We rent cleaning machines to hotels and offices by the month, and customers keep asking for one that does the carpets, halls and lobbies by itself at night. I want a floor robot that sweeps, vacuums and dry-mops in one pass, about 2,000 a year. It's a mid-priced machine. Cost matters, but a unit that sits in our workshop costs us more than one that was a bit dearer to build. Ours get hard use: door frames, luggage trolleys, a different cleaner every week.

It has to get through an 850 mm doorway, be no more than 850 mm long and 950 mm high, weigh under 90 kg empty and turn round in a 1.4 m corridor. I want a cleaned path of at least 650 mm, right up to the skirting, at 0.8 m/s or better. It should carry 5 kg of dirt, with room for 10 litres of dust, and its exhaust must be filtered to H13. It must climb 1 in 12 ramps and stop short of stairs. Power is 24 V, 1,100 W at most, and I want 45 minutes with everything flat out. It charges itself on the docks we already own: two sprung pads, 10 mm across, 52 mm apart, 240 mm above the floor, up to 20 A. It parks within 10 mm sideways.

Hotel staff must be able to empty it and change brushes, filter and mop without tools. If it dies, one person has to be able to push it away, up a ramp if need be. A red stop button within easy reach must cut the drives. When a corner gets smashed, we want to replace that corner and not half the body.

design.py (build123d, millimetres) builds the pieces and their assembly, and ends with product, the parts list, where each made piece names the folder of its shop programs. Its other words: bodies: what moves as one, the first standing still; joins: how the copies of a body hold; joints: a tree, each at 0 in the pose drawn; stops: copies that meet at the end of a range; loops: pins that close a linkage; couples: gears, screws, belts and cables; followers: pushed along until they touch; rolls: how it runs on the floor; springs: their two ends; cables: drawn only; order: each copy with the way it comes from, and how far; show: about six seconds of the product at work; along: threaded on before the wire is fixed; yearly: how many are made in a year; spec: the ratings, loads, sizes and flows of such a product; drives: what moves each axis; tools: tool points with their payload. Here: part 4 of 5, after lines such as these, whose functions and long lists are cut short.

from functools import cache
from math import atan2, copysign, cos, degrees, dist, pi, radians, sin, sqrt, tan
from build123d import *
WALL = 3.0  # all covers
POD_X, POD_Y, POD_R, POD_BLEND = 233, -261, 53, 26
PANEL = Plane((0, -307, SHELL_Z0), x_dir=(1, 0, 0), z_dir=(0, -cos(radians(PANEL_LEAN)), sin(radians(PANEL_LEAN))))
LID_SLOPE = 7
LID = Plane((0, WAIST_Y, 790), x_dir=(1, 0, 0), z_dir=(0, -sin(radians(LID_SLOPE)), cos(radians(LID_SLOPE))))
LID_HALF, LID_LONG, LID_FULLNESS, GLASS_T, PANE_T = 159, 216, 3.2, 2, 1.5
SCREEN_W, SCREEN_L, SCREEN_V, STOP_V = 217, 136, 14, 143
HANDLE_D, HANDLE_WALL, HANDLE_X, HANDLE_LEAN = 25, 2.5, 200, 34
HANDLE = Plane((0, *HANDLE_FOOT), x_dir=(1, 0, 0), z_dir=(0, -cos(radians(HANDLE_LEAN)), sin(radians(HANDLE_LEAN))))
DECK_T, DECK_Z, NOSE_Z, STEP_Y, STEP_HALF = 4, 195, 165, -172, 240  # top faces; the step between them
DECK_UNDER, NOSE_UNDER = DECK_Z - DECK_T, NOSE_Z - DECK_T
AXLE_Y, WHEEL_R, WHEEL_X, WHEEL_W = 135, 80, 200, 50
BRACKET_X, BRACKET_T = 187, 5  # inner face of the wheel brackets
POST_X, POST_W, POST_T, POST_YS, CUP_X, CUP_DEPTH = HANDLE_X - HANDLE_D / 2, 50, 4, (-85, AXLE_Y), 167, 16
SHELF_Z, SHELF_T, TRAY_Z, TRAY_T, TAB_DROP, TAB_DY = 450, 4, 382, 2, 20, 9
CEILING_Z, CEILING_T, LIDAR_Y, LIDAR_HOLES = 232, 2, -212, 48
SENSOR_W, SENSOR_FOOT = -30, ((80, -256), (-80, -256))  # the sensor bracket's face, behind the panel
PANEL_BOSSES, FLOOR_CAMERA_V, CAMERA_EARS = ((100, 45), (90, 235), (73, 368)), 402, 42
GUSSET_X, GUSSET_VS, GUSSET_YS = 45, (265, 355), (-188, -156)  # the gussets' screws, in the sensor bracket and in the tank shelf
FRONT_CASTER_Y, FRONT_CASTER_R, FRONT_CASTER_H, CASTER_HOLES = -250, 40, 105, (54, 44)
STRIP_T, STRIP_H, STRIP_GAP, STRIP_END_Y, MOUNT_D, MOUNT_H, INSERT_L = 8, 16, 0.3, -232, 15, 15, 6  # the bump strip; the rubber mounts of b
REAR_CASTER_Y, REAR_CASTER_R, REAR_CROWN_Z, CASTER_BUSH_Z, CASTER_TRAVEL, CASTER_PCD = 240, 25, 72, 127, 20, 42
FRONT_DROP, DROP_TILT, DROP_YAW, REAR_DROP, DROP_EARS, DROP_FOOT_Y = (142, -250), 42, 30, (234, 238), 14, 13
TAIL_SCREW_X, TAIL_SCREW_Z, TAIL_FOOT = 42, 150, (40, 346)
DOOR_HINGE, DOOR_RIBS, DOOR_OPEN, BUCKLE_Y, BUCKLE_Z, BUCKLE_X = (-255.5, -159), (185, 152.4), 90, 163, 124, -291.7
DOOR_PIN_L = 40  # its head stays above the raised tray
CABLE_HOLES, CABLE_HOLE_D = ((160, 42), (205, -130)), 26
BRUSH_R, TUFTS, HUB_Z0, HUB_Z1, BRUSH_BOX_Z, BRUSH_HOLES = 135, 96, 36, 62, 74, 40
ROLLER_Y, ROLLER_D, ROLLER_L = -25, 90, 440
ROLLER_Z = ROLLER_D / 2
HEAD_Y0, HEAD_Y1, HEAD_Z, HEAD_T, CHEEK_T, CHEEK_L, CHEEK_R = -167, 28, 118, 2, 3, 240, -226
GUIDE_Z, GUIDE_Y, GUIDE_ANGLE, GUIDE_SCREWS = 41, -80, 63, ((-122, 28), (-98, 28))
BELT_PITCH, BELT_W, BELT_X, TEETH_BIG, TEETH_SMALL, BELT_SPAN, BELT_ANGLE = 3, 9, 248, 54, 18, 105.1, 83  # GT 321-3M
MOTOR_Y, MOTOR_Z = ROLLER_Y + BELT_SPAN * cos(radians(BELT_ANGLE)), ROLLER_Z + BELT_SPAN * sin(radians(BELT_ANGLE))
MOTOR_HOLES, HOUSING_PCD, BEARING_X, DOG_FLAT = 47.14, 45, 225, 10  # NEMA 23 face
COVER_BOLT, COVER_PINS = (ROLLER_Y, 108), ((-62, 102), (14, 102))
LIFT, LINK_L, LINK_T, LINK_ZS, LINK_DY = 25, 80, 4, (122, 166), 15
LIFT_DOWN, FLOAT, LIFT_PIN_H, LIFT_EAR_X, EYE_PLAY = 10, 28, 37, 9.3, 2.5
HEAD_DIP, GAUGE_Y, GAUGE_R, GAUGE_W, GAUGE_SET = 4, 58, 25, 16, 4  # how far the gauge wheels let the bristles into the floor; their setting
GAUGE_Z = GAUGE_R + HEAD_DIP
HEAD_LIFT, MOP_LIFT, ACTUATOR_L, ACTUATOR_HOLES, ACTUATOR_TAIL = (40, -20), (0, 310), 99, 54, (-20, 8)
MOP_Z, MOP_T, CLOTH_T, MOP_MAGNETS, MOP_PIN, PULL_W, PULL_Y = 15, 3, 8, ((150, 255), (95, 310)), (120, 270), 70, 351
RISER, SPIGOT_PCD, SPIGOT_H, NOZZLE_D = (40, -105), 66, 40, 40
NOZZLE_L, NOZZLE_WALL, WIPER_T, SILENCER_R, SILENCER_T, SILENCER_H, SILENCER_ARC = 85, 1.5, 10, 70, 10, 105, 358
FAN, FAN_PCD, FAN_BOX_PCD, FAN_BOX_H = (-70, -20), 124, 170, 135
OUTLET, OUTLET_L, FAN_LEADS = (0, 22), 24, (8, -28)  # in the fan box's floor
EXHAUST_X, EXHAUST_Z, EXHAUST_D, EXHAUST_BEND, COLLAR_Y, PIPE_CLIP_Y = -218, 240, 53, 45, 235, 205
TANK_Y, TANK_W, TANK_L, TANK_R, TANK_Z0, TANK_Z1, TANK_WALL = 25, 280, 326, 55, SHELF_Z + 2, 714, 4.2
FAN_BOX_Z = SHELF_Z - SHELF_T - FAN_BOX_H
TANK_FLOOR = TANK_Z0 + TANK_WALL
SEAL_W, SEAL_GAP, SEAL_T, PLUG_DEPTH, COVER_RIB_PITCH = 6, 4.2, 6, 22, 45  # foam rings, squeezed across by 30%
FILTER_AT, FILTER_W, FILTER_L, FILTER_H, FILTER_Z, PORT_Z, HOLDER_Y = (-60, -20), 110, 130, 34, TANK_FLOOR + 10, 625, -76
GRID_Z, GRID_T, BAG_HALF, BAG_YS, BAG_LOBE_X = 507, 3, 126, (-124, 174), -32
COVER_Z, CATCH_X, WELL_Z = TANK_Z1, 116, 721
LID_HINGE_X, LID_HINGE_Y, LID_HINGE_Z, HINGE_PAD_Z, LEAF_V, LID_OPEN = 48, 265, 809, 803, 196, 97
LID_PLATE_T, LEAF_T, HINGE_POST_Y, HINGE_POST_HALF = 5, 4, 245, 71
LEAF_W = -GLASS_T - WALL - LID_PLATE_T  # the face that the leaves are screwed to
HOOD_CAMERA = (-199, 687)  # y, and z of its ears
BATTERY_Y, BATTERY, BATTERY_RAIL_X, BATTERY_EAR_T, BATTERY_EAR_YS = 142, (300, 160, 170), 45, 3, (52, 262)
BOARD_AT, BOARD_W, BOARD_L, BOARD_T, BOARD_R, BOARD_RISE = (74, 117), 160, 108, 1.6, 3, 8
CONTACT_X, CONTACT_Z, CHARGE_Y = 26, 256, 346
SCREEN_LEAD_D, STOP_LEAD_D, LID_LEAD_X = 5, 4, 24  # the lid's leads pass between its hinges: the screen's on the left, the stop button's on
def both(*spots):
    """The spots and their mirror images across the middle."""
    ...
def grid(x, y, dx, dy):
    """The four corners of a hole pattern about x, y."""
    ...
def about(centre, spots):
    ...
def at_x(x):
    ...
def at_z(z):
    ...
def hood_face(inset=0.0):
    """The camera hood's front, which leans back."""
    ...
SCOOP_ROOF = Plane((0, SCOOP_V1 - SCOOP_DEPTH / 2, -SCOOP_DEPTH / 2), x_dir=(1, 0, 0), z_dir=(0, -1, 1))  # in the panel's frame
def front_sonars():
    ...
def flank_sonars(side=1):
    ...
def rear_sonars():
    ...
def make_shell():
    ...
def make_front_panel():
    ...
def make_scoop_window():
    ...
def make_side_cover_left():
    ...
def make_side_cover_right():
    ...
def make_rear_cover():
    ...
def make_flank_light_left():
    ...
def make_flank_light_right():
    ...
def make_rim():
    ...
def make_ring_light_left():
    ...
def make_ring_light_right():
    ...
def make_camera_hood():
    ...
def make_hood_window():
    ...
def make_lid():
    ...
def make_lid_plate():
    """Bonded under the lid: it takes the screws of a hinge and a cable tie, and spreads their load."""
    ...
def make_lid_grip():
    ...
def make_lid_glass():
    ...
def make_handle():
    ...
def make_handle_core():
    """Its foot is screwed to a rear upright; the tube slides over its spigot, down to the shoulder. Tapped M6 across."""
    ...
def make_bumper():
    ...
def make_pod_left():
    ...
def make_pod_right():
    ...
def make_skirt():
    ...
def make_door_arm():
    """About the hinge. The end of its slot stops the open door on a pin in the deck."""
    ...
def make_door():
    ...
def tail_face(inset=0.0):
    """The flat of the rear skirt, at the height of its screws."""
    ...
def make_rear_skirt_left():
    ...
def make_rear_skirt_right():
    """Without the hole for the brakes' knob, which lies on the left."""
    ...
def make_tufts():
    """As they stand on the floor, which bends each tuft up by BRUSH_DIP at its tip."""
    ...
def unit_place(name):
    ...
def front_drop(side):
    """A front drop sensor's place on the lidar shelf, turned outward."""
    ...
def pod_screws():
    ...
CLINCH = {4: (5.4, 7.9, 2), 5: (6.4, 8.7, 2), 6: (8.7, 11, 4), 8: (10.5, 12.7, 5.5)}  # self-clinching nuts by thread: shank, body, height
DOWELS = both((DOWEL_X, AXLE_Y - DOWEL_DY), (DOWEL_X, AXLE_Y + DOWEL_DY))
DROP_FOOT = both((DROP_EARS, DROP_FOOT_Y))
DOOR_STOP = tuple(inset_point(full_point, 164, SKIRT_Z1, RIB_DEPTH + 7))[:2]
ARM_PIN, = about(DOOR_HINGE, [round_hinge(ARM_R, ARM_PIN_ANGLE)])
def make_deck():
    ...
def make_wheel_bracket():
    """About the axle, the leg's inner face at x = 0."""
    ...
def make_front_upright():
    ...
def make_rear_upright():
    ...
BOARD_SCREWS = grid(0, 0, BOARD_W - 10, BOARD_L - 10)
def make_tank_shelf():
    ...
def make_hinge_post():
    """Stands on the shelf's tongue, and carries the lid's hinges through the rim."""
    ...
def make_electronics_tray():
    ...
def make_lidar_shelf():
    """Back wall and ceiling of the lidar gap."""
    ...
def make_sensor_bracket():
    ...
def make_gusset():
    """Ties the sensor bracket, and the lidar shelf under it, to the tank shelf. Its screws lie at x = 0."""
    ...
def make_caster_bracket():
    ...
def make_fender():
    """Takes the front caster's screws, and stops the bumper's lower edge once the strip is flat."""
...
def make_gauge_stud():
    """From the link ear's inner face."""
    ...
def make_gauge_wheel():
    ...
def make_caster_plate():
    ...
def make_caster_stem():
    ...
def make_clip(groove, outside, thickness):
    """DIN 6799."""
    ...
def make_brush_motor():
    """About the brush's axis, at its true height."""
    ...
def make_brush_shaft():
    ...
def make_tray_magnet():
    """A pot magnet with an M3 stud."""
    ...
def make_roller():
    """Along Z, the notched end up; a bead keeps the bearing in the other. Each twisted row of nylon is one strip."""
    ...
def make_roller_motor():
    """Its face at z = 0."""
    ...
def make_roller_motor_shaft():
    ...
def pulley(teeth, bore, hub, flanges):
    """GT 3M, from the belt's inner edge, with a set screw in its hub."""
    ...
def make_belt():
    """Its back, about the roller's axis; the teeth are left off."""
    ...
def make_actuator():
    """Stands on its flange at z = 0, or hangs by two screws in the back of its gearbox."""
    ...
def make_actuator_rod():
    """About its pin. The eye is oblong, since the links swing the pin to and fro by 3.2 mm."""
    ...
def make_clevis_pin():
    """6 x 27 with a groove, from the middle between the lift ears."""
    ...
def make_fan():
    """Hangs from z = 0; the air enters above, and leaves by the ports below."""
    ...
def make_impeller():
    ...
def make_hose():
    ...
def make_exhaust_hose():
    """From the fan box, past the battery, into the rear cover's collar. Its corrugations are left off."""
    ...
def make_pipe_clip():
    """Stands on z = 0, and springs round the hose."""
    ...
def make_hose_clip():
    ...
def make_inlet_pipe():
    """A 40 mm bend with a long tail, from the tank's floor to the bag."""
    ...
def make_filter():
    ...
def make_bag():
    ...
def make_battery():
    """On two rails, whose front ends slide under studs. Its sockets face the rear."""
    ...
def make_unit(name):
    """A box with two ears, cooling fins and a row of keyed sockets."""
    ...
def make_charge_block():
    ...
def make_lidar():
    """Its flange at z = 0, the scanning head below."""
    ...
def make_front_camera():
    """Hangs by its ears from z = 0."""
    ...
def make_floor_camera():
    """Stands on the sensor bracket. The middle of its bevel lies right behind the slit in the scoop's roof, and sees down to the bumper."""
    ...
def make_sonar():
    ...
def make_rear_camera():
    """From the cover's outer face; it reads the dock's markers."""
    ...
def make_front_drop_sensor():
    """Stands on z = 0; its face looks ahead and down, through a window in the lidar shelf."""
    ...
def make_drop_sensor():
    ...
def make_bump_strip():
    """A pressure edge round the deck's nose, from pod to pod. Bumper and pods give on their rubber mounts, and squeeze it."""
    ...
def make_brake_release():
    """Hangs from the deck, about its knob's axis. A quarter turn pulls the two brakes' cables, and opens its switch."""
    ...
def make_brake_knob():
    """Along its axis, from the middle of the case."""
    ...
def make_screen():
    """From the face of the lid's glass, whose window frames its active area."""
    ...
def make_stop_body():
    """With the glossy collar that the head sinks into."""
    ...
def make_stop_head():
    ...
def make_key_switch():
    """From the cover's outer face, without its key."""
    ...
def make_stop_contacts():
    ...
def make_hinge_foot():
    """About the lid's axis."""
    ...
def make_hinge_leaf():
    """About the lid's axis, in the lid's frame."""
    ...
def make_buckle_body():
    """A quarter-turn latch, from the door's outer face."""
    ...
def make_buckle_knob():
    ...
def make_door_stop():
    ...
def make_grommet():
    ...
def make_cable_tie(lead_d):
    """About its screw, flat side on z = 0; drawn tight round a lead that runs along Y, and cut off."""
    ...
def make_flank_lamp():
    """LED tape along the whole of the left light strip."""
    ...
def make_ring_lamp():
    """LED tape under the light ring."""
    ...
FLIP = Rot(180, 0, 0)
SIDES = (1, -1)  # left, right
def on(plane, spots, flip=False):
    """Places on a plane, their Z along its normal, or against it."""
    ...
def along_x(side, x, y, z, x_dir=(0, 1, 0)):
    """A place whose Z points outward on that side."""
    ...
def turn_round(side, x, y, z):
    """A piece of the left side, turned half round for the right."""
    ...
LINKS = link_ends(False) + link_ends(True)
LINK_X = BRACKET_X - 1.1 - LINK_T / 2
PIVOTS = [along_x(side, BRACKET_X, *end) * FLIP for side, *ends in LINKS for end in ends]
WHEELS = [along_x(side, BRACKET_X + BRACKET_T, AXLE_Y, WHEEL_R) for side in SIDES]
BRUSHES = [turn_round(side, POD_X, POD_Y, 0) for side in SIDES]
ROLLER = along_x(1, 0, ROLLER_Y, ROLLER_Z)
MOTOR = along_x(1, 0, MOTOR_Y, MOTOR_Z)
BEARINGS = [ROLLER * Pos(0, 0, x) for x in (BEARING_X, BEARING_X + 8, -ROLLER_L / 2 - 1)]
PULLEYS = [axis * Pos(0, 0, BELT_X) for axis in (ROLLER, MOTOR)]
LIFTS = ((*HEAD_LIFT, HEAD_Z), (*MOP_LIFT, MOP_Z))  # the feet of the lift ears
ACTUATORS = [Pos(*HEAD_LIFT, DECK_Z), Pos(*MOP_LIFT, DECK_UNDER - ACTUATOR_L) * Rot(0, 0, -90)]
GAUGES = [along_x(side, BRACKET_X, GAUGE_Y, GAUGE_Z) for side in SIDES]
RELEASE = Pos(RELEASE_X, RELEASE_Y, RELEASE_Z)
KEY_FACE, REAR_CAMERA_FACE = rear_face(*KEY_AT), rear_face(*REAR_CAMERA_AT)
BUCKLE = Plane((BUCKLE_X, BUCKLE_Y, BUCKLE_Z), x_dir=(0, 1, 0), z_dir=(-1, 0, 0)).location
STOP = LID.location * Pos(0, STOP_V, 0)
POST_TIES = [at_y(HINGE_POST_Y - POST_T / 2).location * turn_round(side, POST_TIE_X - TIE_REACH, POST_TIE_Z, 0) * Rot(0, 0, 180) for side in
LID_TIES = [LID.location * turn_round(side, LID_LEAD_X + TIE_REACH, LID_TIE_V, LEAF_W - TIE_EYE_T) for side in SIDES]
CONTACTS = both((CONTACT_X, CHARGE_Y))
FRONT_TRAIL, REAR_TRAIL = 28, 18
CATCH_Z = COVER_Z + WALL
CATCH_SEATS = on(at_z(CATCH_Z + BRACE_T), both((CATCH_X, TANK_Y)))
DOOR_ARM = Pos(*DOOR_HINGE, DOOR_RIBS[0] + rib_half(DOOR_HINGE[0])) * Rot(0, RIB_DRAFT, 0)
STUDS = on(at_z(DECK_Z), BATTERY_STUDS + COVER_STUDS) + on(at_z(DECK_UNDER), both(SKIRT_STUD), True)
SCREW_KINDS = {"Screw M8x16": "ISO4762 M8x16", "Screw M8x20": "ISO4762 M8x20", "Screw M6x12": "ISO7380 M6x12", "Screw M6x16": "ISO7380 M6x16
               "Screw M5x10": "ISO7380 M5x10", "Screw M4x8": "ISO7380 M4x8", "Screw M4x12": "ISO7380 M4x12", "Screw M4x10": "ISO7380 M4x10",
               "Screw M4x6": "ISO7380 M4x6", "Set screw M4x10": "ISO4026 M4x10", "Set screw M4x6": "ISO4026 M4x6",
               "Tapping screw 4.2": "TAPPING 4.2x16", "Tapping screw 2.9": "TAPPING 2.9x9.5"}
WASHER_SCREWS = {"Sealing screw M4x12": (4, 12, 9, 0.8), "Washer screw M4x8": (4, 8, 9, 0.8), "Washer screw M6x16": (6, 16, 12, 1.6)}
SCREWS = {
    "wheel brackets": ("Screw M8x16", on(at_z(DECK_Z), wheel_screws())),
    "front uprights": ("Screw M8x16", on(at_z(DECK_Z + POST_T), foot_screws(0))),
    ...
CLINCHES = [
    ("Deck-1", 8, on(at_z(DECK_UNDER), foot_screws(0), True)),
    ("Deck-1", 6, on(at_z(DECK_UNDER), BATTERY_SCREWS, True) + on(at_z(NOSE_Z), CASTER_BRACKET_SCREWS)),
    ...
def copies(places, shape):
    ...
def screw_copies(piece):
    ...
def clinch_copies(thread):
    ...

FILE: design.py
def unit_at(name):
    return unit_place(name) * make_unit(name)


if __name__ == "__main__":
    assembly = Compound(children=[
        make_deck(),  # Deck-1
        *copies([turn_round(s, BRACKET_X, AXLE_Y, WHEEL_R) for s in SIDES], make_wheel_bracket()),  # Wheel bracket
        *copies(on(at_z(DECK_Z - 8), DOWELS), spring_pin(6, 8)),  # Dowel pin
        *copies([turn_round(s, POST_X, POST_YS[0], DECK_Z) for s in SIDES], make_front_upright()),  # Front upright
        *copies([turn_round(s, POST_X, POST_YS[1], DECK_Z) for s in SIDES], make_rear_upright()),  # Rear upright
        make_tank_shelf(),  # Tank shelf-1
        make_hinge_post(),  # Hinge post-1
        make_electronics_tray(),  # Electronics tray-1
        make_lidar_shelf(),  # Lidar shelf-1
        make_sensor_bracket(),  # Sensor bracket-1
        *copies([Pos(s * GUSSET_X) for s in SIDES], make_gusset()),  # Gusset
        make_tail_bracket(),  # Tail bracket-1
        *copies(on(at_z(DECK_Z), both(*CABLE_HOLES)), make_grommet()),  # Grommet
        *copies(WHEELS, make_hub_stator()),  # Hub motor stator
        *copies(WHEELS, make_hub_wheel()),  # Hub motor rotor
        *copies(WHEELS, make_tyre()),  # Tyre
        *copies([w * Pos(0, 0, -BRACKET_T - 8) for w in WHEELS], nut(16, 24, 8)),  # Axle nut
        RELEASE * make_brake_release(),  # Brake release-1
        RELEASE * Rot(-90, 0, 0) * make_brake_knob(),  # Brake knob-1
        Pos(0, FRONT_CASTER_Y) * make_caster_bracket(),  # Caster bracket-1
        make_fender(),  # Fender-1
        Pos(0, FRONT_CASTER_Y) * make_caster_plate(),  # Front caster plate-1
        Pos(0, FRONT_CASTER_Y) * caster_fork(FRONT_CASTER_R, FRONT_CASTER_H - 10.1, FRONT_TRAIL),  # Front caster fork-1
        along_x(1, 0, FRONT_CASTER_Y + FRONT_TRAIL, FRONT_CASTER_R) * caster_wheel(FRONT_CASTER_R),  # Front caster wheel-1
        Pos(0, REAR_CASTER_Y, DECK_UNDER) * make_caster_bush(),  # Caster bush-1
        Pos(0, REAR_CASTER_Y) * make_caster_stem(),  # Rear caster stem-1
        Pos(0, REAR_CASTER_Y) * caster_fork(REAR_CASTER_R, REAR_CROWN_Z - 6.1, REAR_TRAIL),  # Rear caster fork-1
        along_x(1, 0, REAR_CASTER_Y + REAR_TRAIL, REAR_CASTER_R) * caster_wheel(REAR_CASTER_R),  # Rear caster wheel-1
        Pos(0, REAR_CASTER_Y, REAR_CROWN_Z) * make_caster_spring(),  # Caster spring-1
        Pos(0, REAR_CASTER_Y, DECK_Z) * make_clip(9, 18.5, 1.1),  # Caster clip-1
        *copies(BRUSHES, make_brush_bracket()),  # Brush bracket
        *copies(on(Plane.XY, both((POD_X, POD_Y))), make_brush_motor()),  # Brush gearmotor
        *copies(BRUSHES, make_brush_shaft()),  # Brush shaft
        *copies([b * Pos(-8, 0, HUB_Z1 - 4.5) * Rot(0, 90, 0) for b in BRUSHES], spring_pin(3, 16)),  # Brush pin
        *copies(BRUSHES, make_brush_hub()),  # Brush hub
        *copies([b * Pos(0, 0, 46) for b in BRUSHES], rod(8, 0, 3)),  # Brush magnet

        *copies(BRUSHES, make_tufts()),  # Brush tufts
        make_head_housing(),  # Head housing-1
        make_drive_cheek(),  # Drive cheek-1
        make_service_cheek(),  # Service cheek-1
        *copies([Pos(BRACKET_X), Pos(-BRACKET_X - LINK_T)], make_link_ear()),  # Link ear
        *copies(GAUGES, make_gauge_stud()),  # Gauge stud
        *copies(GAUGES, make_gauge_wheel()),  # Gauge wheel
        *copies([g * Pos(0, 0, LINK_T) for g in GAUGES], nut(8, 13, 4)),  # Gauge nut
        *copies([Pos(x + s * LIFT_EAR_X, y, z) for x, y, z in LIFTS for s in SIDES], make_lift_ear()),  # Lift ear
        Pos(*RISER, HEAD_Z - HEAD_T) * make_nozzle(),  # Nozzle-1
        make_guide_plate(),  # Guide plate-1
        ramp().location * Pos(0, FLAP_FROM + FLAP_W / 2, -HEAD_T / 2 - FLAP_T) * make_litter_flap(),  # Litter flap-1
        Pos((CHEEK_L + CHEEK_R) / 2, HEAD_Y1, 2 + LIP_W / 2) * Rot(-90, 0, 0) * make_lip(),  # Lip-1
        make_tray(),  # Tray-1
        tray_end().location * make_tray_magnet(),  # Tray magnet-1
        tray_end(2).location * FLIP * make_lock_nut(),  # Tray nut-1
        ROLLER * make_roller(),  # Roller-1
        ROLLER * Pos(0, 0, BEARING_X - 1) * make_bearing_housing(),  # Bearing housing-1
        *copies(BEARINGS, washer(12, 17.1, 8)),  # Bearing inner ring
        *copies(BEARINGS, washer(17.2, 28, 8)),  # Bearing outer ring
        ROLLER * Pos(0, 0, BEARING_X) * make_drive_shaft(),  # Drive shaft-1
        ROLLER * Pos(0, 0, CHEEK_R - CHEEK_T) * make_roller_plug(),  # Roller plug-1
        make_roller_cover(),  # Roller cover-1
        *copies(on(at_x(CHEEK_R), COVER_PINS, True), spring_pin(4, 8)),  # Cover pin
        on(at_x(CHEEK_R - CHEEK_T - 2), [COVER_BOLT], True)[0] * thumb_screw(6, 10),  # Cover bolt-1
        MOTOR * Pos(0, 0, CHEEK_L) * make_roller_motor(),  # Roller motor-1
        MOTOR * Pos(0, 0, CHEEK_L) * make_roller_motor_shaft(),  # Roller motor shaft-1
        PULLEYS[0] * pulley(TEETH_BIG, 12.02, 30, False),  # Roller pulley-1
        PULLEYS[1] * pulley(TEETH_SMALL, 8.02, 18, True),  # Motor pulley-1
        PULLEYS[0] * Rot(0, 0, BELT_ANGLE) * make_belt(),  # Belt-1
        make_belt_guard(),  # Belt guard-1
        *copies([along_x(1, s * LINK_X, (a[0] + b[0]) / 2, (a[1] + b[1]) / 2, (0, b[0] - a[0], b[1] - a[1])) for s, a, b in LINKS], make_link()),  # Link
        *copies(PIVOTS, make_link_bush()),  # Link bush
        *copies(PIVOTS, shoulder_screw(6)),  # Pivot screw
        *copies([p * Pos(0, 0, -(BRACKET_T, LINK_T)[k % 2] - 3) for k, p in enumerate(PIVOTS)], nut(6, 10, 3)),  # Pivot nut
        *copies(ACTUATORS, make_actuator()),  # Lift actuator
        *copies([Pos(x, y, z + LIFT_PIN_H) for x, y, z in LIFTS], make_actuator_rod()),  # Actuator rod
        *copies([along_x(1, x, y, z + LIFT_PIN_H) for x, y, z in LIFTS], make_clevis_pin()),  # Lift pin
        *copies([along_x(1, x + LIFT_EAR_X + LINK_T / 2 + 0.32, y, z + LIFT_PIN_H) for x, y, z in LIFTS], make_clip(5, 11, 0.7)),  # Lift clip
        make_mop_carrier(),  # Mop carrier-1
        *copies(on(at_z(CLOTH_T + 0.5), both(MOP_PIN)), spring_pin(4, 8)),  # Mop pin
        make_mop_plate(),  # Mop plate-1
        make_mop_cloth(),  # Mop cloth-1
        *copies(on(at_z(CLOTH_T), both(*MOP_MAGNETS)), rod(12, 0, 3)),  # Mop magnet
        Pos(*RISER, DECK_UNDER - WIPER_T) * make_nozzle_seal(),  # Nozzle seal-1
        *copies([Pos(*RISER, DECK_Z), Pos(*RISER, SHELF_Z - SHELF_T) * Rot(0, 180, 0)], make_hose_spigot()),  # Hose spigot
        Pos(*RISER, DECK_Z + 12) * make_hose(),  # Hose-1
        make_exhaust_hose(),  # Exhaust hose-1
        Pos(EXHAUST_X, PIPE_CLIP_Y, DECK_Z) * make_pipe_clip(),  # Pipe clip-1
        *copies([*(Pos(*RISER, z) * Rot(0, 0, -30) for z in (DECK_Z + 22, SHELF_Z - SHELF_T - 31)), Pos(*about(FAN, [OUTLET])[0], FAN_BOX_Z - 18) * Rot(0, 0, 180)], make_hose_clip()),  # Hose clip
        *copies([*on(at_z(SHELF_Z), [RISER, FAN]), Pos(*FAN, SHELF_Z - SHELF_T) * FLIP], make_port_gasket()),  # Port gasket
        Pos(*FAN, SHELF_Z - SHELF_T) * make_fan(),  # Fan-1
        Pos(*FAN, SHELF_Z - SHELF_T) * make_impeller(),  # Impeller-1
        Pos(*FAN, SHELF_Z - SHELF_T) * make_fan_box(),  # Fan box-1
        Pos(*FAN, FAN_BOX_Z + 2.5) * make_silencer(),  # Silencer-1
        make_tank(),  # Tank-1
        Pos(*RISER, TANK_FLOOR) * make_inlet_pipe(),  # Inlet pipe-1
        Pos(RISER[0], HOLDER_Y, PORT_Z) * Rot(-90, 0, 0) * make_bag_holder(),  # Bag holder-1
        Pos(*FILTER_AT, FILTER_Z) * make_filter(),  # Filter-1
        Pos(0, 0, FILTER_Z + 8) * make_filter_seal(),  # Filter seal-1
        Pos(0, 0, GRID_Z) * make_bag_grid(),  # Bag grid-1
        make_bag(),  # Bag-1
        Pos(0, 0, COVER_Z - GUSSET_DEPTH - SEAL_T) * make_tank_gasket(),  # Tank gasket-1
        make_tank_cover(),  # Tank cover-1
        *copies([turn_round(s, CATCH_X, TANK_Y, CATCH_Z) for s in SIDES], make_catch()),  # Catch
        *copies(CATCH_SEATS, washer(4.3, 9, 0.5)),  # Wave washer
        Pos(0, BATTERY_Y, DECK_Z) * make_battery(),  # Battery-1
        unit_at("Wheel driver"),  # Wheel driver-1
        unit_at("Roller driver"),  # Roller driver-1
        unit_at("Breaker"),  # Breaker-1
        unit_at("Contactor"),  # Contactor-1
        unit_at("Safety relay"),  # Safety relay-1
        unit_at("Computer"),  # Computer-1
        unit_at("Converter"),  # Converter-1
        unit_at("Router"),  # Router-1
        Pos(*BOARD_AT, TRAY_Z - TRAY_T + BOARD_RISE) * make_motion_board(),  # Motion board-1
        *copies(on(at_z(TRAY_Z - TRAY_T), about(BOARD_AT, BOARD_SCREWS)), washer(3, 4.2, BOARD_RISE)),  # Standoff
        KEY_FACE.location * make_key_switch(),  # Key switch-1
        KEY_FACE.offset(-WALL - 0.15).location * FLIP * nut(22, 27, 3.5),  # Key switch nut-1
        REAR_CAMERA_FACE.location * make_rear_camera(),  # Rear camera-1
        REAR_CAMERA_FACE.offset(-WALL - 0.15).location * FLIP * nut(22, 27, 3.5),  # Rear camera nut-1
        Pos(0, CHARGE_Y, DECK_Z) * make_charge_block(),  # Charge block-1
        *copies(on(at_z(CONTACT_Z), CONTACTS), make_charge_contact()),  # Charge contact
        Pos(0, LIDAR_Y, CEILING_Z) * make_lidar(),  # Lidar-1
        Pos(0, *HOOD_CAMERA) * make_front_camera(),  # Front camera-1
        PANEL.location * Pos(0, FLOOR_CAMERA_V, SENSOR_W) * make_floor_camera(),  # Floor camera-1
        *copies([p.location for p in front_sonars()], make_sonar()),  # Front sonar
        *copies([p.location for s in SIDES for p in flank_sonars(s)], make_sonar()),  # Flank sonar
        *copies([p.location for p in rear_sonars()], make_sonar()),  # Rear sonar
        *copies([front_drop(s) for s in SIDES], make_front_drop_sensor()),  # Front drop sensor
        *copies(on(at_z(DECK_UNDER), both(REAR_DROP)), make_drop_sensor()),  # Drop sensor
        make_bump_strip(),  # Bump strip-1
        make_flank_lamp(),  # Flank lamp left-1
        make_flank_lamp().mirror(Plane.YZ),  # Flank lamp right-1
        make_ring_lamp(),  # Ring lamp left-1
        make_ring_lamp().mirror(Plane.YZ),  # Ring lamp right-1
        make_shell(),  # Shell-1
        PANEL.location * make_front_panel(),  # Front panel-1
        PANEL.location * SCOOP_ROOF.location * Pos(0, 2.8) * make_scoop_window(),  # Scoop window-1
        make_side_cover_left(),  # Side cover left-1
        make_side_cover_right(),  # Side cover right-1
        make_rear_cover(),  # Rear cover-1
        make_flank_light_left(),  # Flank light left-1
        make_flank_light_right(),  # Flank light right-1
        make_rim(),  # Rim-1
        make_ring_light_left(),  # Ring light left-1
        make_ring_light_right(),  # Ring light right-1
        make_camera_hood(),  # Camera hood-1
        hood_face().location * make_hood_window(),  # Hood window-1
        HANDLE.location * make_handle(),  # Handle-1
        *copies([HANDLE.location * Pos(s * HANDLE_X) * Rot(-90, 0, 0) for s in SIDES], make_handle_core()),  # Handle core
        LID.location * make_lid(),  # Lid-1
        *copies([LID.location * Pos(0, 0, LEAF_W + LID_PLATE_T / 2) * Rot(0, turn, 0) for turn in (0, 180)], make_lid_plate()),  # Lid plate
        LID.location * make_lid_grip(),  # Lid grip-1
        LID.location * make_lid_glass(),  # Lid glass-1
        LID.location * Pos(0, SCREEN_V) * make_screen(),  # Touchscreen-1
        STOP * make_stop_body(),  # Stop button-1
        STOP * make_stop_head(),  # Stop button head-1
        STOP * Pos(0, 0, -GLASS_T - WALL - 6) * make_stop_contacts(),  # Stop contacts-1
        *copies([Pos(s * LID_HINGE_X, LID_HINGE_Y, LID_HINGE_Z) for s in SIDES], make_hinge_foot()),  # Hinge foot
        *copies([Pos(s * LID_HINGE_X, LID_HINGE_Y, LID_HINGE_Z) * Rot(LID_SLOPE, 0, 0) for s in SIDES], make_hinge_leaf()),  # Hinge leaf
        *copies([POST_TIES[0], LID_TIES[0]], make_cable_tie(SCREEN_LEAD_D)),  # Screen cable tie
        *copies([POST_TIES[1], LID_TIES[1]], make_cable_tie(STOP_LEAD_D)),  # Stop cable tie
        make_bumper(),  # Bumper-1
        make_pod_left(),  # Pod left-1
        make_pod_right(),  # Pod right-1
        *copies(on(at_z(NOSE_Z), pod_screws()), make_rubber_mount()),  # Rubber mount
        *copies(on(at_z(NOSE_Z + MOUNT_H), pod_screws(), True), make_insert()),  # Insert
        make_skirt(),  # Skirt-1
        make_rear_skirt_left(),  # Rear skirt left-1
        make_rear_skirt_right(),  # Rear skirt right-1
        *copies(on(tail_face(), both((TAIL_SCREW_X, 0))), make_flat_thumb_screw()),  # Skirt screw
        make_door(),  # Door-1
        Pos(*DOOR_HINGE, DECK_UNDER) * FLIP * shoulder_screw(DOOR_PIN_L),  # Door pin-1
        Pos(*DOOR_HINGE, DECK_Z) * make_weld_nut(),  # Door nut-1
        DOOR_ARM * make_door_arm(),  # Door arm-1
        Pos(*ARM_PIN, DECK_Z - 8) * spring_pin(6, 8),  # Arm pin-1
        Pos(*DOOR_STOP, DECK_UNDER) * make_door_stop(),  # Door stop-1
        BUCKLE * make_buckle_body(),  # Buckle-1
        BUCKLE * make_buckle_knob(),  # Buckle knob-1
        BUCKLE * Pos(0, 0, -14.5) * make_buckle_cam(),  # Buckle cam-1
        BUCKLE * Pos(0, 0, -11.5) * nut(22, 27, 3.5),  # Buckle nut-1
        *copies(STUDS, make_stud()),  # Shoulder screw
        *clinch_copies(4),  # Clinch nut M4
        *clinch_copies(5),  # Clinch nut M5
        *clinch_copies(6),  # Clinch nut M6
        *clinch_copies(8),  # Clinch nut M8
        *screw_copies("Screw M8x16"),  # Screw M8x16
        *screw_copies("Screw M8x20"),  # Screw M8x20
        *screw_copies("Screw M6x12"),  # Screw M6x12
        *screw_copies("Screw M6x16"),  # Screw M6x16
        *screw_copies("Screw M6x20"),  # Screw M6x20
        *screw_copies("Screw M5x10"),  # Screw M5x10
        *screw_copies("Screw M4x6"),  # Screw M4x6
        *screw_copies("Screw M4x8"),  # Screw M4x8
        *screw_copies("Screw M4x10"),  # Screw M4x10
        *screw_copies("Screw M4x12"),  # Screw M4x12
        *screw_copies("Screw M3x8"),  # Screw M3x8
        *screw_copies("Sealing screw M4x12"),  # Sealing screw M4x12
        *screw_copies("Washer screw M4x8"),  # Washer screw M4x8
        *screw_copies("Washer screw M6x16"),  # Washer screw M6x16
        *screw_copies("Set screw M4x10"),  # Set screw M4x10
        *screw_copies("Set screw M4x6"),  # Set screw M4x6
        *screw_copies("Tapping screw 4.2"),  # Tapping screw 4.2
        *screw_copies("Tapping screw 2.9"),  # Tapping screw 2.9
    ])


# ================================================================ product
WHITE, DARK, BLUE, GLOSS, POWDER = "#f4f4f4 plastic", "#2c2c2e plastic", "#0a50f0 plastic", "#0b0b0c plastic", "#232325 paint"
STEEL = "mild steel S235"
PITCH = {3: 0.5, 4: 0.7, 5: 0.8, 6: 1.0, 8: 1.25, 16: 1.5, 22: 1.5}
ABOVE, BELOW, LEFT, RIGHT, AHEAD, BEHIND = (0, 0, 1), (0, 0, -1), (1, 0, 0), (-1, 0, 0), (0, -1, 0), (0, 1, 0)


def made(material, finish, *names):
    return {name: {"folder": name.lower().replace(" ", "_"), "material": material, "finish": finish} for name in names}


def bought(name, finish, grams, **more):
    return {"bought": name, "finish": finish, "grams": grams, **more}


def threads(d, z0, z1, spots=((0, 0),), male=False):
    return [{"male": male, "d": d, "pitch": PITCH[d], "from": [x, y, z0], "to": [x, y, z1]} for x, y in spots]


def set_screw_thread(r0, r1):
    return [{"male": False, "d": 4, "pitch": PITCH[4], "from": [0, r0, BELT_W + 6.5], "to": [0, r1, BELT_W + 6.5]}]


def each(piece, *numbers):
    return [f"{piece}-{n}" for n in numbers]


def screws(*sets):
    """The names of the screws of these sets."""
    names, count = [], {}
    for name, (kind, places) in SCREWS.items():
        first = count.get(kind, 0)
        count[kind] = first + len(places)
        names += each(kind, *range(first + 1, count[kind] + 1)) * (name in sets)
    return names


def clinches(*hosts):
    """The clinch nuts in these copies: name, the copy that carries it, its place."""
    nuts, count = [], {}
    for host, d, places in CLINCHES:
        for place in places:
            count[d] = count.get(d, 0) + 1
            nuts += [(f"Clinch nut M{d}-{count[d]}", host, place)] * (host in hosts or not hosts)
    return nuts


def put(names, way=None, travel=60, **more):
    return {"put": [names] if isinstance(names, str) else names, **({"from": [round(v, 4) for v in way], "travel": travel} if way else {}), **more}


def group(name, steps, way, travel):
    return [{"group": name, "steps": steps}, put("@" + name, way, travel)]


def along_axes(names, places, travel):
    """Steps that bring each copy in along its own axis."""
    ways = {}
    for name, place in zip(names, places):
        ways.setdefault(tuple(round(v, 4) + 0.0 for v in place.z_axis.direction), []).append(name)
    return [put(names, way, travel) for way, names in ways.items()]


def drive_in(*sets, travel=35):
    return [step for name in sets for step in along_axes(screws(name), SCREWS[name][1], travel)]


def press_in(host):
    names, _, places = zip(*clinches(host))
    return along_axes(names, places, 12)


def with_nuts(host, way, travel=60):
    return group(host.lower(), [put(host), *press_in(host)], way, travel)


def hinge(name, base, moves, at, axis, **more):
    return {"name": name, "type": "hinge", "on": base, "moves": moves, "at": list(at), "axis": list(axis), **more}


def slide(name, base, moves, at, axis, travel, start=0, **more):
    return {"name": name, "type": "slide", "on": base, "moves": moves, "at": list(at), "axis": list(axis), "range": [start, travel], **more}


def pin_in_slot(name, base, moves, at, axis, first, last, **more):
    return {"name": name, "type": "turn-slide", "on": base, "moves": moves, "at": list(at), "axis": list(axis), "about": list(LEFT), "range": {"slide": [first, last]}, **more}


HUB_MOTOR = "hub servomotor 160 mm, 24 V 200 W, with 1024-line encoder and holding brake with hand release"
GEARMOTOR = "brush gearmotor 24 V 20 W, 30:1, 8 mm shaft"
ROLLER_MOTOR = "brushless motor NEMA 23, 24 V 200 W, 3000 rpm, with Hall sensors"
ACTUATOR = "self-locking linear actuator 24 V 12 W, 300 N, 35 mm, with limit switches, potentiometer and oblong eye"
BLOWER = "brushless suction motor with fan and driver, 24 V 560 W, 18 kPa, with speed signal and thermal cut-out"
GAUGE_ROLLER, BRAKE_RELEASE = "polyurethane stud roller 50 x 16, M8", "quarter-turn release for two brake cables, with switch 24 V 1 A"
BEARING = "sealed ball bearing 6001-2RS"
FRONT_CASTER, REAR_CASTER = "swivel caster 80 mm with plate", "swivel caster 50 mm with 12 mm stem"
STOP_BUTTON, TORQUE_HINGE, LATCH = "emergency stop switch 22 mm, 2 NC, 24 V 3 A", "torque hinge 3 N m with end stop", "quarter-turn latch 22 mm"
SIDE_NAMES = ("left", "right")
LINK_BODIES = [f"{lift} link {k}" for lift in ("head", "mop") for k in (1, 2, 3, 4)]

pieces = {
    **made("ABS", WHITE, "Shell", "Front panel", "Brush hub"),
    **made("ABS", DARK, "Side cover left", "Side cover right", "Rear cover", "Rim", "Camera hood", "Skirt", "Rear skirt left", "Rear skirt right", "Door", "Tank", "Tank cover", "Bag holder", "Fan box", "Hose spigot"),
    **made("PC-ABS", DARK, "Lid", "Lid grip", "Bumper", "Pod left", "Pod right"),
    **made("PC", BLUE, "Flank light left", "Flank light right", "Ring light left", "Ring light right"),
    **made("acrylic", GLOSS, "Lid glass", "Hood window", "Scoop window"),
    **made("PP", DARK, "Tray"),
    **made(STEEL, POWDER, "Deck", "Wheel bracket", "Front upright", "Rear upright", "Tank shelf", "Lidar shelf", "Sensor bracket", "Tail bracket", "Caster bracket", "Brush bracket",
           "Head housing", "Drive cheek", "Service cheek", "Link ear", "Lift ear", "Nozzle", "Mop carrier", "Hinge post", "Fender", "Gusset"),
    **made(STEEL, "#2c2c2e paint", "Handle"),
    **made(STEEL, "zinc steel", "Electronics tray", "Link", "Guide plate", "Belt guard", "Roller cover", "Catch", "Buckle cam", "Lid plate", "Door arm"),
    **made("aluminium 5052-H32", "aluminium", "Mop plate", "Bag grid"),
    **made("aluminium 6061-T6", "aluminium", "Bearing housing"),
    **made("steel C45", "zinc steel", "Drive shaft", "Handle core"),
    **made("acetal (POM)", DARK, "Roller plug", "Caster bush"),
    **made("copper", "nickel", "Charge contact"),
    **made("spring steel", "steel", "Caster spring"),
    **made("rubber EPDM", "black rubber", "Lip", "Litter flap"),
    **made("foam", DARK, "Nozzle seal", "Port gasket", "Tank gasket", "Filter seal", "Silencer"),
    **made("felt", "#4a4f58 plastic", "Mop cloth"),
    **made("FR4", "green plastic", "Motion board"),
    "Hub motor stator": bought(HUB_MOTOR, "steel", 2000, threads=threads(16, -20, 0, male=True)),
    "Hub motor rotor": bought(HUB_MOTOR, POWDER, 1300),
    "Tyre": bought(HUB_MOTOR, "black rubber", 400),
    "Brake release": bought(BRAKE_RELEASE, DARK, 110),
    "Brake knob": bought(BRAKE_RELEASE, DARK, 25),
    "Gauge stud": bought(GAUGE_ROLLER, "zinc steel", 18, threads=threads(8, 0, 10, male=True)),
    "Gauge wheel": bought(GAUGE_ROLLER, DARK, 45),
    "Front caster plate": bought(FRONT_CASTER, "zinc steel", 190),
    "Front caster fork": bought(FRONT_CASTER, "zinc steel", 230),
    "Front caster wheel": bought(FRONT_CASTER, DARK, 160),
    "Rear caster stem": bought(REAR_CASTER, "zinc steel", 145),
    "Rear caster fork": bought(REAR_CASTER, "zinc steel", 100),
    "Rear caster wheel": bought(REAR_CASTER, DARK, 45),
    "Brush gearmotor": bought(GEARMOTOR, POWDER, 640, threads=threads(4, BRUSH_BOX_Z, BRUSH_BOX_Z + 9, grid(0, 0, BRUSH_HOLES, BRUSH_HOLES))),
    "Brush shaft": bought(GEARMOTOR, "steel", 15),
    "Brush tufts": bought("ring of nylon brush tufts, 270 mm", "#1a1a1b plastic", 90, material="PA6"),
    "Roller": bought("roller brush 90 x 440, antistatic nylon on a PP core", "#1a1a1b plastic", 750, material="PP"),
    "Roller motor": bought(ROLLER_MOTOR, POWDER, 1250, threads=threads(5, 0, -10, grid(0, 0, MOTOR_HOLES, MOTOR_HOLES))),
    "Roller motor shaft": bought(ROLLER_MOTOR, "steel", 25),
    "Roller pulley": bought("timing pulley GT 3M, 54 teeth, 12 mm bore", "aluminium", 75, threads=set_screw_thread(6, 15)),
    "Motor pulley": bought("timing pulley GT 3M, 18 teeth, 8 mm bore", "aluminium", 12, threads=set_screw_thread(4, 9)),
    "Belt": bought("toothed belt GT 321-3M-9", "black rubber", 8, material="rubber"),
    "Bearing inner ring": bought(BEARING, "steel", 8),
    "Bearing outer ring": bought(BEARING, "steel", 14),
    "Link bush": bought("flanged polymer bush 8 x 10 x 6", "#c8c0a0 plastic", 0.4, material="acetal (POM)"),
    "Pivot screw": bought("short shoulder screw 8 x 6, M6", "blackened steel", 9, threads=threads(6, 0, -11, male=True)),
    "Door pin": bought("shoulder screw ISO 7379 8 x 40, M6", "blackened steel", 23, threads=threads(6, 0, -11, male=True)),
    "Door nut": bought("square weld nut DIN 928 M6", POWDER, 3, material=STEEL, threads=threads(6, 5, 0)),
    **{name: bought(f"button screw M{d} x {length} with captive {'nylon sealing' if name.startswith('Sealing') else 'steel'} washer", "zinc steel", 2 if d == 4 else 5,
                    threads=threads(d, 0, thickness - length, male=True)) for name, (d, length, _, thickness) in WASHER_SCREWS.items()},
    "Shoulder screw": bought("flat shoulder screw DIN 923 M4 x 3", "zinc steel", 2, threads=threads(4, 0, -5, male=True)),
    "Clinch nut M8": bought("self-clinching nut M8", "zinc steel", 4, threads=threads(8, CLINCH[8][2], -2.2)),
    **{name: bought(f"spring pin ISO 8752 {size}", "blackened steel", grams, material="spring steel")
       for name, size, grams in (("Brush pin", "3 x 16", 0.6), ("Cover pin", "4 x 8", 0.5), ("Mop pin", "4 x 8", 0.5), ("Arm pin", "6 x 8", 1.1), ("Dowel pin", "6 x 8", 1.1))},
    "Lift pin": bought("clevis pin 6 x 27 with head and groove", "zinc steel", 7),
    "Tray magnet": bought("pot magnet 10 x 4.5 with M3 stud, 25 N", "nickel", 3, threads=threads(3, 0, -7, male=True)),
    "Cover bolt": bought("knurled thumb screw M6 x 10", "steel", 25, threads=threads(6, 0, -10, male=True)),
    "Skirt screw": bought("flat knurled thumb screw DIN 653 M4 x 10", "blackened steel", 6, threads=threads(4, 0, -10, male=True)),
    "Rubber mount": bought("rubber mount 15 x 15, M4 stud and hole, 45 Shore A", "black rubber", 7, material="rubber",
                           threads=threads(4, 0, 5) + threads(4, MOUNT_H, MOUNT_H + INSERT_L, male=True)),

    "Lift actuator": bought(ACTUATOR, POWDER, 600, threads=threads(4, ACTUATOR_L, ACTUATOR_L - 8, [(0, y) for y in ACTUATOR_TAIL])),
    "Actuator rod": bought(ACTUATOR, "steel", 110),
    "Fan": bought(BLOWER, "aluminium", 1250),
    "Impeller": bought(BLOWER, "aluminium", 50),
    "Hose": bought("polyurethane suction hose 50 mm", "#55585c plastic", 110, material="TPU"),
    "Exhaust hose": bought("light polyurethane air hose 50 mm", "#55585c plastic", 130, material="TPU"),
    "Pipe clip": bought("spring pipe clip for 53 mm", DARK, 12, material="PP"),
    "Hose clip": bought("worm-drive hose clip 50 to 60", "steel", 25),
    "Inlet pipe": bought("ABS pipe bend, 40 mm bore, with tail", DARK, 60, material="ABS"),
    "Filter": bought("H13 filter cassette 110 x 130 x 34", WHITE, 120),
    "Bag": bought("nonwoven dust bag 12 l with collar", "#e8e4da plastic", 70, material="felt"),
    "Battery": bought("LiFePO4 battery 24 V 50 Ah, with protection board, thermistors, CAN fuel gauge, switched 20 A charge port and an on-off input", "#27456b paint", 11500),
    "Wheel driver": bought("two-channel servo drive 24 V 2 x 30 A, CAN, with brake outputs and safe torque off", POWDER, 480),
    "Roller driver": bought("brushless driver 24 V 20 A, CAN", POWDER, 190),
    "Breaker": bought("circuit breaker 60 A DC with fused outlets", "#d8d8d8 plastic", 200),
    "Contactor": bought("safety contactor 80 A DC with mirror contact, precharge resistor and fused outlets, coil 24 V", DARK, 380),
    "Safety relay": bought("two-channel emergency stop relay 24 V 2 W, with cross-short detection and feedback loop", "#e0c020 plastic", 150),
    "Computer": bought("fanless navigation computer 12 V 25 W", POWDER, 950),
    "Converter": bought("DC converter 24 V to 12 V 8 A, with a fused 24 V outlet", "aluminium", 280),
    "Router": bought("4G and Wi-Fi router 12 V 4 W", POWDER, 220),
    "Charge block": bought("insulating terminal block for dock contacts, 40 A", DARK, 220, threads=threads(5, CONTACT_Z - DECK_Z, CONTACT_Z - DECK_Z - 10, both((CONTACT_X, 0), (CONTACT_X, -19)))),
    "Lidar": bought("planar lidar 12 V 3 W, Ethernet", GLOSS, 260, threads=threads(3, 0, 9, grid(0, 0, LIDAR_HOLES, LIDAR_HOLES - 8))),
    "Front camera": bought("depth camera 5 V 2 W, USB", GLOSS, 60),
    "Floor camera": bought("downward depth camera 5 V 2 W, USB", GLOSS, 70, threads=threads(3, 0, 6, both((CAMERA_EARS, 0)))),
    "Rear camera": bought("docking camera for a 22 mm hole, 5 V 1 W, USB", GLOSS, 30, threads=threads(22, 0, -14, male=True)),
    "Rear camera nut": bought("panel nut M22 x 1.5", "zinc steel", 7, threads=threads(22, 3.5, 0)),
    "Front sonar": bought("ultrasonic sensor 5 V, white", WHITE, 8),
    "Flank sonar": bought("ultrasonic sensor 5 V, black", DARK, 8),
    "Rear sonar": bought("ultrasonic sensor 5 V, black", DARK, 8),
    "Front drop sensor": bought("time-of-flight drop sensor 5 V, 1 m, in an angled case", GLOSS, 15, threads=threads(3, 0, 7, DROP_FOOT)),
    "Drop sensor": bought("infrared drop sensor 5 V", GLOSS, 10),
    "Bump strip": bought("pressure-sensitive edge 8 x 16 with end resistor, 24 V", "black rubber", 95, material="rubber"),
    **{f"Flank lamp {side}": bought(f"side-bending blue LED tape 6 mm, 24 V 3 W, {side}", WHITE, 8) for side in SIDE_NAMES},
    "Ring lamp left": bought("blue LED tape 24 V 2 W, left", WHITE, 15),
    "Ring lamp right": bought("blue LED tape 24 V 2 W, right", WHITE, 15),
    "Touchscreen": bought("touchscreen module 10.1 inch, 230 x 150, 12 V 6 W", "#060607 plastic", 620),
    "Stop button": bought(STOP_BUTTON, GLOSS, 25, threads=threads(22, -2, -14, male=True)),
    "Stop button head": bought(STOP_BUTTON, "#d0303a plastic", 12),
    "Stop contacts": bought("contact block with ring nut, 2 NC", DARK, 35, threads=threads(22, 6, 0)),
    "Hinge foot": bought(TORQUE_HINGE, "blackened steel", 14),
    "Hinge leaf": bought(TORQUE_HINGE, "blackened steel", 22),
    "Buckle": bought(LATCH, POWDER, 25, threads=threads(22, -6, -11.9, male=True)),
    "Buckle knob": bought(LATCH, POWDER, 15, threads=threads(4, -14.3, -5)),
    "Buckle nut": bought("panel nut M22 x 1.5", "zinc steel", 7, threads=threads(22, 3.5, 0)),
    "Key switch": bought("key switch 22 mm, 24 V 1 A", "steel", 45, threads=threads(22, 0, -14, male=True)),
    "Key switch nut": bought("panel nut M22 x 1.5", "zinc steel", 7, threads=threads(22, 3.5, 0)),
    "Door stop": bought("rubber buffer 14 x 9, M4", "black rubber", 3, threads=threads(4, 0, 4, male=True)),
    **{f"{name} cable tie": bought(f"screw-mount cable tie 3.6 mm with M4 eye, round a {d} mm lead", DARK, 0.5, material="PA6") for name, d in (("Screen", SCREEN_LEAD_D), ("Stop", STOP_LEAD_D))},
    "Grommet": bought("rubber grommet for a 26 mm hole", "black rubber", 4, material="rubber"),
    **{name: {"bought": kind} for name, kind in {
        **SCREW_KINDS, "Axle nut": "ISO4035 M16x1.5", "Caster clip": "DIN6799 9", "Lift clip": "DIN6799 5", "Pivot nut": "ISO4035 M6", "Gauge nut": "ISO4035 M8", "Tray nut": "ISO10511 M3",
        "Brush magnet": "MAGNET 8x3", "Mop magnet": "MAGNET 12x3", "Standoff": "STANDOFF M3x8", "Clinch nut M4": "CLINCH M4", "Clinch nut M5": "CLINCH M5", "Clinch nut M6": "CLINCH M6",
        "Wave washer": "DIN137 M4", "Insert": "INSERT M4x6"}.items()},
}

MOUNTED = {"Pod left-1": (5, 7, 9), "Pod right-1": (6, 8, 10), "Bumper-1": (1, 2, 3, 4)}  # the numbers of their inserts and rubber mounts
HEAD_WELDED = ["Drive cheek-1", "Service cheek-1", "Link ear-1", "Link ear-2", "Lift ear-1", "Lift ear-2", "Nozzle-1"]
bodies = {
    "frame": ["Deck-1"],
    **{f"{name} wheel": [f"Hub motor rotor-{k}", f"Tyre-{k}"] for k, name in enumerate(SIDE_NAMES, 1)},
    **{f"{name} brush": [f"Brush {part}-{k}" for part in ("shaft", "pin", "hub", "magnet", "tufts")] for k, name in enumerate(SIDE_NAMES, 1)},
    "front fork": ["Front caster fork-1"], "front caster wheel": ["Front caster wheel-1"],
    "rear stem": ["Rear caster stem-1", "Caster clip-1", "Caster spring-1"], "rear fork": ["Rear caster fork-1"], "rear caster wheel": ["Rear caster wheel-1"],
    **{name: [f"Link-{k}", *each("Link bush", 2 * k - 1, 2 * k)] for k, name in enumerate(LINK_BODIES, 1)},
    "head": ["Head housing-1", *HEAD_WELDED, "Guide plate-1", "Litter flap-1", "Lip-1", "Bearing housing-1", *each("Bearing outer ring", 1, 2), "Bearing inner ring-3", "Roller plug-1",
             "Roller cover-1", *each("Cover pin", 1, 2), "Cover bolt-1", "Roller motor-1", "Belt-1", "Belt guard-1", *each("Pivot screw", 2, 4, 6, 8), *each("Pivot nut", 2, 4, 6, 8),
             *each("Gauge stud", 1, 2), *each("Gauge nut", 1, 2),
             *(name for name, *_ in clinches("Guide plate-1", *HEAD_WELDED)), *screws("guide plate", "bearing housing", "roller motor", "belt guard")],
    "roller": ["Roller-1", "Drive shaft-1", *each("Bearing inner ring", 1, 2), "Bearing outer ring-3", "Roller pulley-1", *screws("big pulley")],
    "roller rotor": ["Roller motor shaft-1", "Motor pulley-1", *screws("small pulley")],
    "tray": ["Tray-1", "Tray magnet-1", "Tray nut-1"],
    **{f"{name} gauge wheel": [f"Gauge wheel-{k}"] for k, name in enumerate(SIDE_NAMES, 1)},
    "mop": ["Mop carrier-1", *each("Lift ear", 3, 4), *each("Mop pin", 1, 2), "Mop plate-1", "Mop cloth-1", *each("Mop magnet", 1, 2, 3, 4),
            *each("Pivot screw", 10, 12, 14, 16), *each("Pivot nut", 10, 12, 14, 16)],
    "head rod": ["Actuator rod-1"], "mop rod": ["Actuator rod-2"], "head pin": ["Lift pin-1", "Lift clip-1"], "mop pin": ["Lift pin-2", "Lift clip-2"],
    "impeller": ["Impeller-1"], "brake knob": ["Brake knob-1"],
    "lid": ["Lid-1", "Lid grip-1", "Lid glass-1", "Touchscreen-1", "Stop button-1", "Stop contacts-1", *each("Lid plate", 1, 2), *each("Hinge leaf", 1, 2),
            "Screen cable tie-2", "Stop cable tie-2", *screws("hinge leaves", "screen", "lid ties")],
    "stop head": ["Stop button head-1"],
    "tank cover": ["Tank cover-1", "Tank gasket-1", *each("Wave washer", 1, 2), *screws("catches")],
    "left catch": ["Catch-1"], "right catch": ["Catch-2"],
    "door": ["Door-1", "Door arm-1", "Buckle-1", "Buckle nut-1", *screws("door arm")],
    "buckle": ["Buckle knob-1", "Buckle cam-1", *screws("buckle cam")],
}

joins = [
    *(["Head housing-1", name, "weld"] for name in HEAD_WELDED), *(["Mop carrier-1", name, "weld"] for name in each("Lift ear", 3, 4)),  # MIG fillets
    ["Deck-1", "Door nut-1", "weld"],  # projection weld
    *([f"Link-{(k + 1) // 2}", f"Link bush-{k}", "press"] for k in range(1, 17)),
    *([a, b, "press"] for k in (1, 2) for a, b in (
        (f"Brush shaft-{k}", f"Brush pin-{k}"), ("Service cheek-1", f"Cover pin-{k}"), ("Mop carrier-1", f"Mop pin-{k}"),
        ("Bearing housing-1", f"Bearing outer ring-{k}"), ("Drive shaft-1", f"Bearing inner ring-{k}"))),
    *(["Deck-1", name, "press"] for name in ("Arm pin-1", *each("Dowel pin", 1, 2, 3, 4))),
    *([host, name, "press"] for host, numbers in MOUNTED.items() for name in each("Insert", *numbers)),  # heat-set
    ["Roller cover-1", "Roller plug-1", "press"], ["Roller-1", "Bearing outer ring-3", "snap"],
    ["Inlet pipe-1", "Bag-1", "press"],  # the collar's rubber lip is pushed on and pulled off by hand
    *(["Electronics tray-1", name, "press"] for name in each("Standoff", 1, 2, 3, 4)),
    *([host, name, "press"] for name, host, _ in clinches()),  # the sheet flows into a groove round the nut's shank
    *([f"Brush shaft-{k}", f"Brush magnet-{k}", "magnet"] for k in (1, 2)),
    *(["Mop carrier-1", name, "magnet"] for name in each("Mop magnet", 1, 2, 3, 4)),
    *([f"Hose {part}-{k}", "Hose-1", "clamp"] for k in (1, 2) for part in ("clip", "spigot")),
    ["Hose clip-3", "Exhaust hose-1", "clamp"], ["Fan box-1", "Exhaust hose-1", "clamp"], ["Pipe clip-1", "Exhaust hose-1", "clamp"],
    *(["Deck-1", name, "snap"] for name in each("Grommet", 1, 2, 3, 4)),
    *([a, b, "glue"] for a, b in (
        *((f"Brush hub-{k}", f"Brush {part}-{k}") for k in (1, 2) for part in ("magnet", "tufts")),
        *(("Mop plate-1", name) for name in (*each("Mop magnet", 1, 2, 3, 4), "Mop cloth-1")),  # the cloth peels off hook tape that is glued on
        ("Guide plate-1", "Litter flap-1"), ("Head housing-1", "Lip-1"), ("Deck-1", "Nozzle seal-1"), ("Tank cover-1", "Tank gasket-1"), ("Filter-1", "Filter seal-1"),
        *(("Lid-1", name) for name in each("Lid plate", 1, 2)), *(("Rear cover-1", name) for name in each("Rear sonar", 1, 2)),
        *(("Tank shelf-1", name) for name in each("Port gasket", 1, 2, 3)), ("Fan box-1", "Silencer-1"), ("Tank-1", "Inlet pipe-1"), ("Inlet pipe-1", "Bag holder-1"),
        *(("Front panel-1", name) for name in (*each("Front sonar", 1, 2, 3, 4), "Scoop window-1")),
        *((f"Side cover {side}-1", name) for k, side in enumerate(SIDE_NAMES, 1) for name in (f"Flank light {side}-1", f"Flank lamp {side}-1", *each("Flank sonar", 2 * k - 1, 2 * k))),
        *(("Rim-1", f"Ring lamp {side}-1") for side in SIDE_NAMES),
        ("Rim-1", "Camera hood-1"), ("Camera hood-1", "Hood window-1"), ("Lid-1", "Lid grip-1"), ("Lid-1", "Lid glass-1"), ("Deck-1", "Bump strip-1"))),
    ["Tank-1", "Filter-1", "rests"],  # on two ribs; its seal grips the frame and the suction holds it down
    ["Tank-1", "Bag grid-1", "rests"],
]

joints, loops, followers = [], [], []
for side, name in zip(SIDES, SIDE_NAMES):
    joints += [hinge(f"{name} wheel", "frame", f"{name} wheel", (side * (WHEEL_X + WHEEL_W / 2), AXLE_Y, WHEEL_R), LEFT),
               hinge(f"{name} brush", "frame", f"{name} brush", (side * POD_X, POD_Y, BRUSH_BOX_Z), (0, 0, -side))]
for name, (side, fixed, moving) in zip(LINK_BODIES, LINKS):
    joints.append(hinge(name, "frame", name, (side * LINK_X, *fixed), LEFT))
    loops.append({"between": [name, name.split()[0]], "at": [side * LINK_X, *moving], "axis": LEFT})
for k, (lift, (x, y, z)) in enumerate(zip(("head", "mop"), LIFTS), 1):
    pin = (x, y, z + LIFT_PIN_H)
    joints += [slide(f"{lift} lift", "frame", f"{lift} rod", ACTUATORS[k - 1].position, ABOVE, LIFT, -LIFT_DOWN),
               pin_in_slot(f"{lift} eye", f"{lift} rod", f"{lift} pin", pin, BEHIND, -EYE_PLAY, EYE_PLAY),
               pin_in_slot(f"{lift} float", f"{lift} pin", lift, pin, ABOVE, 0, FLOAT, after={f"{lift} lift": -LIFT_DOWN})]
    followers.append({"joint": f"{lift} float.slide", "between": [f"Lift ear-{2 * k}", f"Lift pin-{k}"], "toward": -1})  # by its weight, unless the floor carries it
joints += [
    hinge("roller", "head", "roller", (0, ROLLER_Y, ROLLER_Z), RIGHT),
    hinge("roller motor", "head", "roller rotor", (CHEEK_L, MOTOR_Y, MOTOR_Z), RIGHT),
    *(hinge(f"{name} gauge wheel", "head", f"{name} gauge wheel", (side * (BRACKET_X - 1 - GAUGE_W / 2), GAUGE_Y, GAUGE_Z), LEFT) for side, name in zip(SIDES, SIDE_NAMES)),
    hinge("brake release", "frame", "brake knob", RELEASE.position, BEHIND, holds_by=["Brake release-1", "Brake knob-1"]),
    hinge("fan", "frame", "impeller", (*FAN, SHELF_Z - 35), ABOVE),
    hinge("front swivel", "frame", "front fork", (0, FRONT_CASTER_Y, FRONT_CASTER_H - 10), ABOVE),
    hinge("front caster", "front fork", "front caster wheel", (0, FRONT_CASTER_Y + FRONT_TRAIL, FRONT_CASTER_R), LEFT),
    slide("rear spring", "frame", "rear stem", (0, REAR_CASTER_Y, CASTER_BUSH_Z), ABOVE, CASTER_TRAVEL),
    hinge("rear swivel", "rear stem", "rear fork", (0, REAR_CASTER_Y, REAR_CROWN_Z - 6), ABOVE),
    hinge("rear caster", "rear fork", "rear caster wheel", (0, REAR_CASTER_Y + REAR_TRAIL, REAR_CASTER_R), LEFT),
    hinge("lid", "frame", "lid", (0, LID_HINGE_Y, LID_HINGE_Z), RIGHT, range=[0, LID_OPEN], holds_by=["Hinge foot-1", "Hinge leaf-1"]),
    slide("stop", "lid", "stop head", STOP.position, -LID.z_dir, 4, holds_by=["Stop button-1", "Stop button head-1"]),
    slide("tank cover", "frame", "tank cover", (0, TANK_Y, COVER_Z), ABOVE, 110, comes_out=True, holds_by="hand", after={"lid": LID_OPEN, "left catch": 90, "right catch": 90}),
    *(hinge(f"{name} catch", "tank cover", f"{name} catch", (side * CATCH_X, TANK_Y, CATCH_Z), ABOVE, holds_by=[f"Catch-{k}", "Tank cover-1"])
      for k, (side, name) in enumerate(zip(SIDES, SIDE_NAMES), 1)),
    hinge("door", "frame", "door", (*DOOR_HINGE, sum(DOOR_RIBS) / 2), ABOVE, range=[0, DOOR_OPEN], after={"buckle": 90}, holds_by="hand"),
    hinge("buckle", "door", "buckle", BUCKLE.position, LEFT, holds_by=["Buckle-1", "Buckle knob-1"]),
    slide("tray", "head", "tray", (0, (TRAY_Y0 + TRAY_Y1) / 2, GUIDE_Z), RIGHT, 470, comes_out=True, after={"buckle": 90, "door": DOOR_OPEN}),
]

drives = [
    *({"joint": f"{name} wheel", "by": [f"Hub motor stator-{k}", f"Hub motor rotor-{k}"], "rated": 7.5, "peak": 15, "speed": 645, "brake": True} for k, name in enumerate(SIDE_NAMES, 1)),
    *({"joint": f"{name} brush", "by": [f"Brush gearmotor-{k}", f"Brush shaft-{k}"], "rated": 1.0, "peak": 2.5, "speed": 720} for k, name in enumerate(SIDE_NAMES, 1)),
    {"joint": "roller", "by": ["Roller motor-1", "Roller motor shaft-1"], "rated": 1.8, "peak": 3.8, "speed": 6000},
    # The actuators have no brake: their screws lock themselves
    *({"joint": f"{lift} lift", "by": [f"Lift actuator-{k}", f"Actuator rod-{k}"], "rated": 300, "peak": 400, "speed": 10, "brake": True} for k, lift in enumerate(("head", "mop"), 1)),
    {"joint": "fan", "by": ["Fan-1", "Impeller-1"], "rated": 0.17, "peak": 0.25, "speed": 168000},
]


def link_steps(numbers):
    steps = []
    for k in numbers:
        side = LINKS[k - 1][0]
        steps += group(f"link {k}", [put(f"Link-{k}"), put(each("Link bush", 2 * k - 1, 2 * k), (side, 0, 0), 15)], (-side, 0, 0), 30)
        steps += [put(each("Pivot screw", 2 * k - 1, 2 * k), (-side, 0, 0), 25), put(each("Pivot nut", 2 * k - 1, 2 * k), (side, 0, 0), 15)]
    return steps


def side_cover_steps(k, side, name):
    steps = [put(f"Side cover {name}-1"), put(f"Flank lamp {name}-1", (side, 0, 0), 30), put(f"Flank light {name}-1", (side, 0, 0), 30),
             *(put(f"Flank sonar-{2 * k - 1 + n}", plane.z_dir, 25) for n, plane in enumerate(flank_sonars(side)))]
    return group(f"{name} cover", steps, (side, 0, 0), 120)


def upright_steps(k, side):
    host = f"Rear upright-{k}"
    steps = [put(host), *press_in(host), put(f"Handle core-{k}", (side, 0, 0), 30), put(screws("handle cores")[2 * k - 2:2 * k], (-side, 0, 0), 35)]
    return [*with_nuts(f"Front upright-{k}", (side, 0, 0)), *group(host.lower(), steps, (side, 0, 0), 60)]


order = [
    put("Deck-1"), put("Door nut-1", ABOVE, 15), *press_in("Deck-1"), put(["Arm pin-1", *each("Dowel pin", 1, 2, 3, 4)], ABOVE, 20),
    *along_axes(each("Shoulder screw", *range(1, len(STUDS) + 1)), STUDS, 15),
    put(each("Grommet", 1, 2, 3, 4), ABOVE, 20), put("Nozzle seal-1", BELOW, 20),
    *with_nuts("Wheel bracket-1", BELOW), *with_nuts("Wheel bracket-2", BELOW), *drive_in("wheel brackets"),
    *group("front caster", [put("Caster bracket-1"), put("Fender-1", ABOVE, 70), put(["Front caster plate-1", "Front caster fork-1", "Front caster wheel-1"], BELOW), *drive_in("front caster")], BELOW, 60),
    *drive_in("caster bracket"),
    *group("head", [
        put("Head housing-1"), put("Drive cheek-1", LEFT), put("Service cheek-1", RIGHT), put(each("Link ear", 1, 2), BEHIND), put([*each("Lift ear", 1, 2), "Nozzle-1"], ABOVE),
        put(each("Cover pin", 1, 2), RIGHT, 20), *press_in("Drive cheek-1"), *press_in("Service cheek-1"),
        *group("guide", [put("Guide plate-1"), *press_in("Guide plate-1"), put("Litter flap-1", -ramp().z_dir, 10)], BELOW, 60), *drive_in("guide plate"), put("Lip-1", BEHIND, 10),
        *(step for k, side in enumerate(SIDES, 1) for step in (put([f"Gauge stud-{k}", f"Gauge wheel-{k}"], (-side, 0, 0), 30), put(f"Gauge nut-{k}", (side, 0, 0), 15))),
        *group("spindle", [put("Bearing housing-1"), *(put([f"Bearing inner ring-{k}", f"Bearing outer ring-{k}"], RIGHT, 30) for k in (2, 1)), put("Drive shaft-1", RIGHT, 60)], RIGHT, 60),
        *drive_in("bearing housing"), put(["Roller motor-1", "Roller motor shaft-1"], RIGHT, 35), *drive_in("roller motor"),
        put(["Roller pulley-1", "Motor pulley-1"], LEFT, 40), *drive_in("big pulley", "small pulley", travel=15),
        put("Belt-1", in_place="wound"),  # slipped over the pulleys before the motor is slid up and tightened
        put("Belt guard-1", LEFT), *drive_in("belt guard")], BELOW, 200),
    *link_steps((1, 2, 3, 4)),
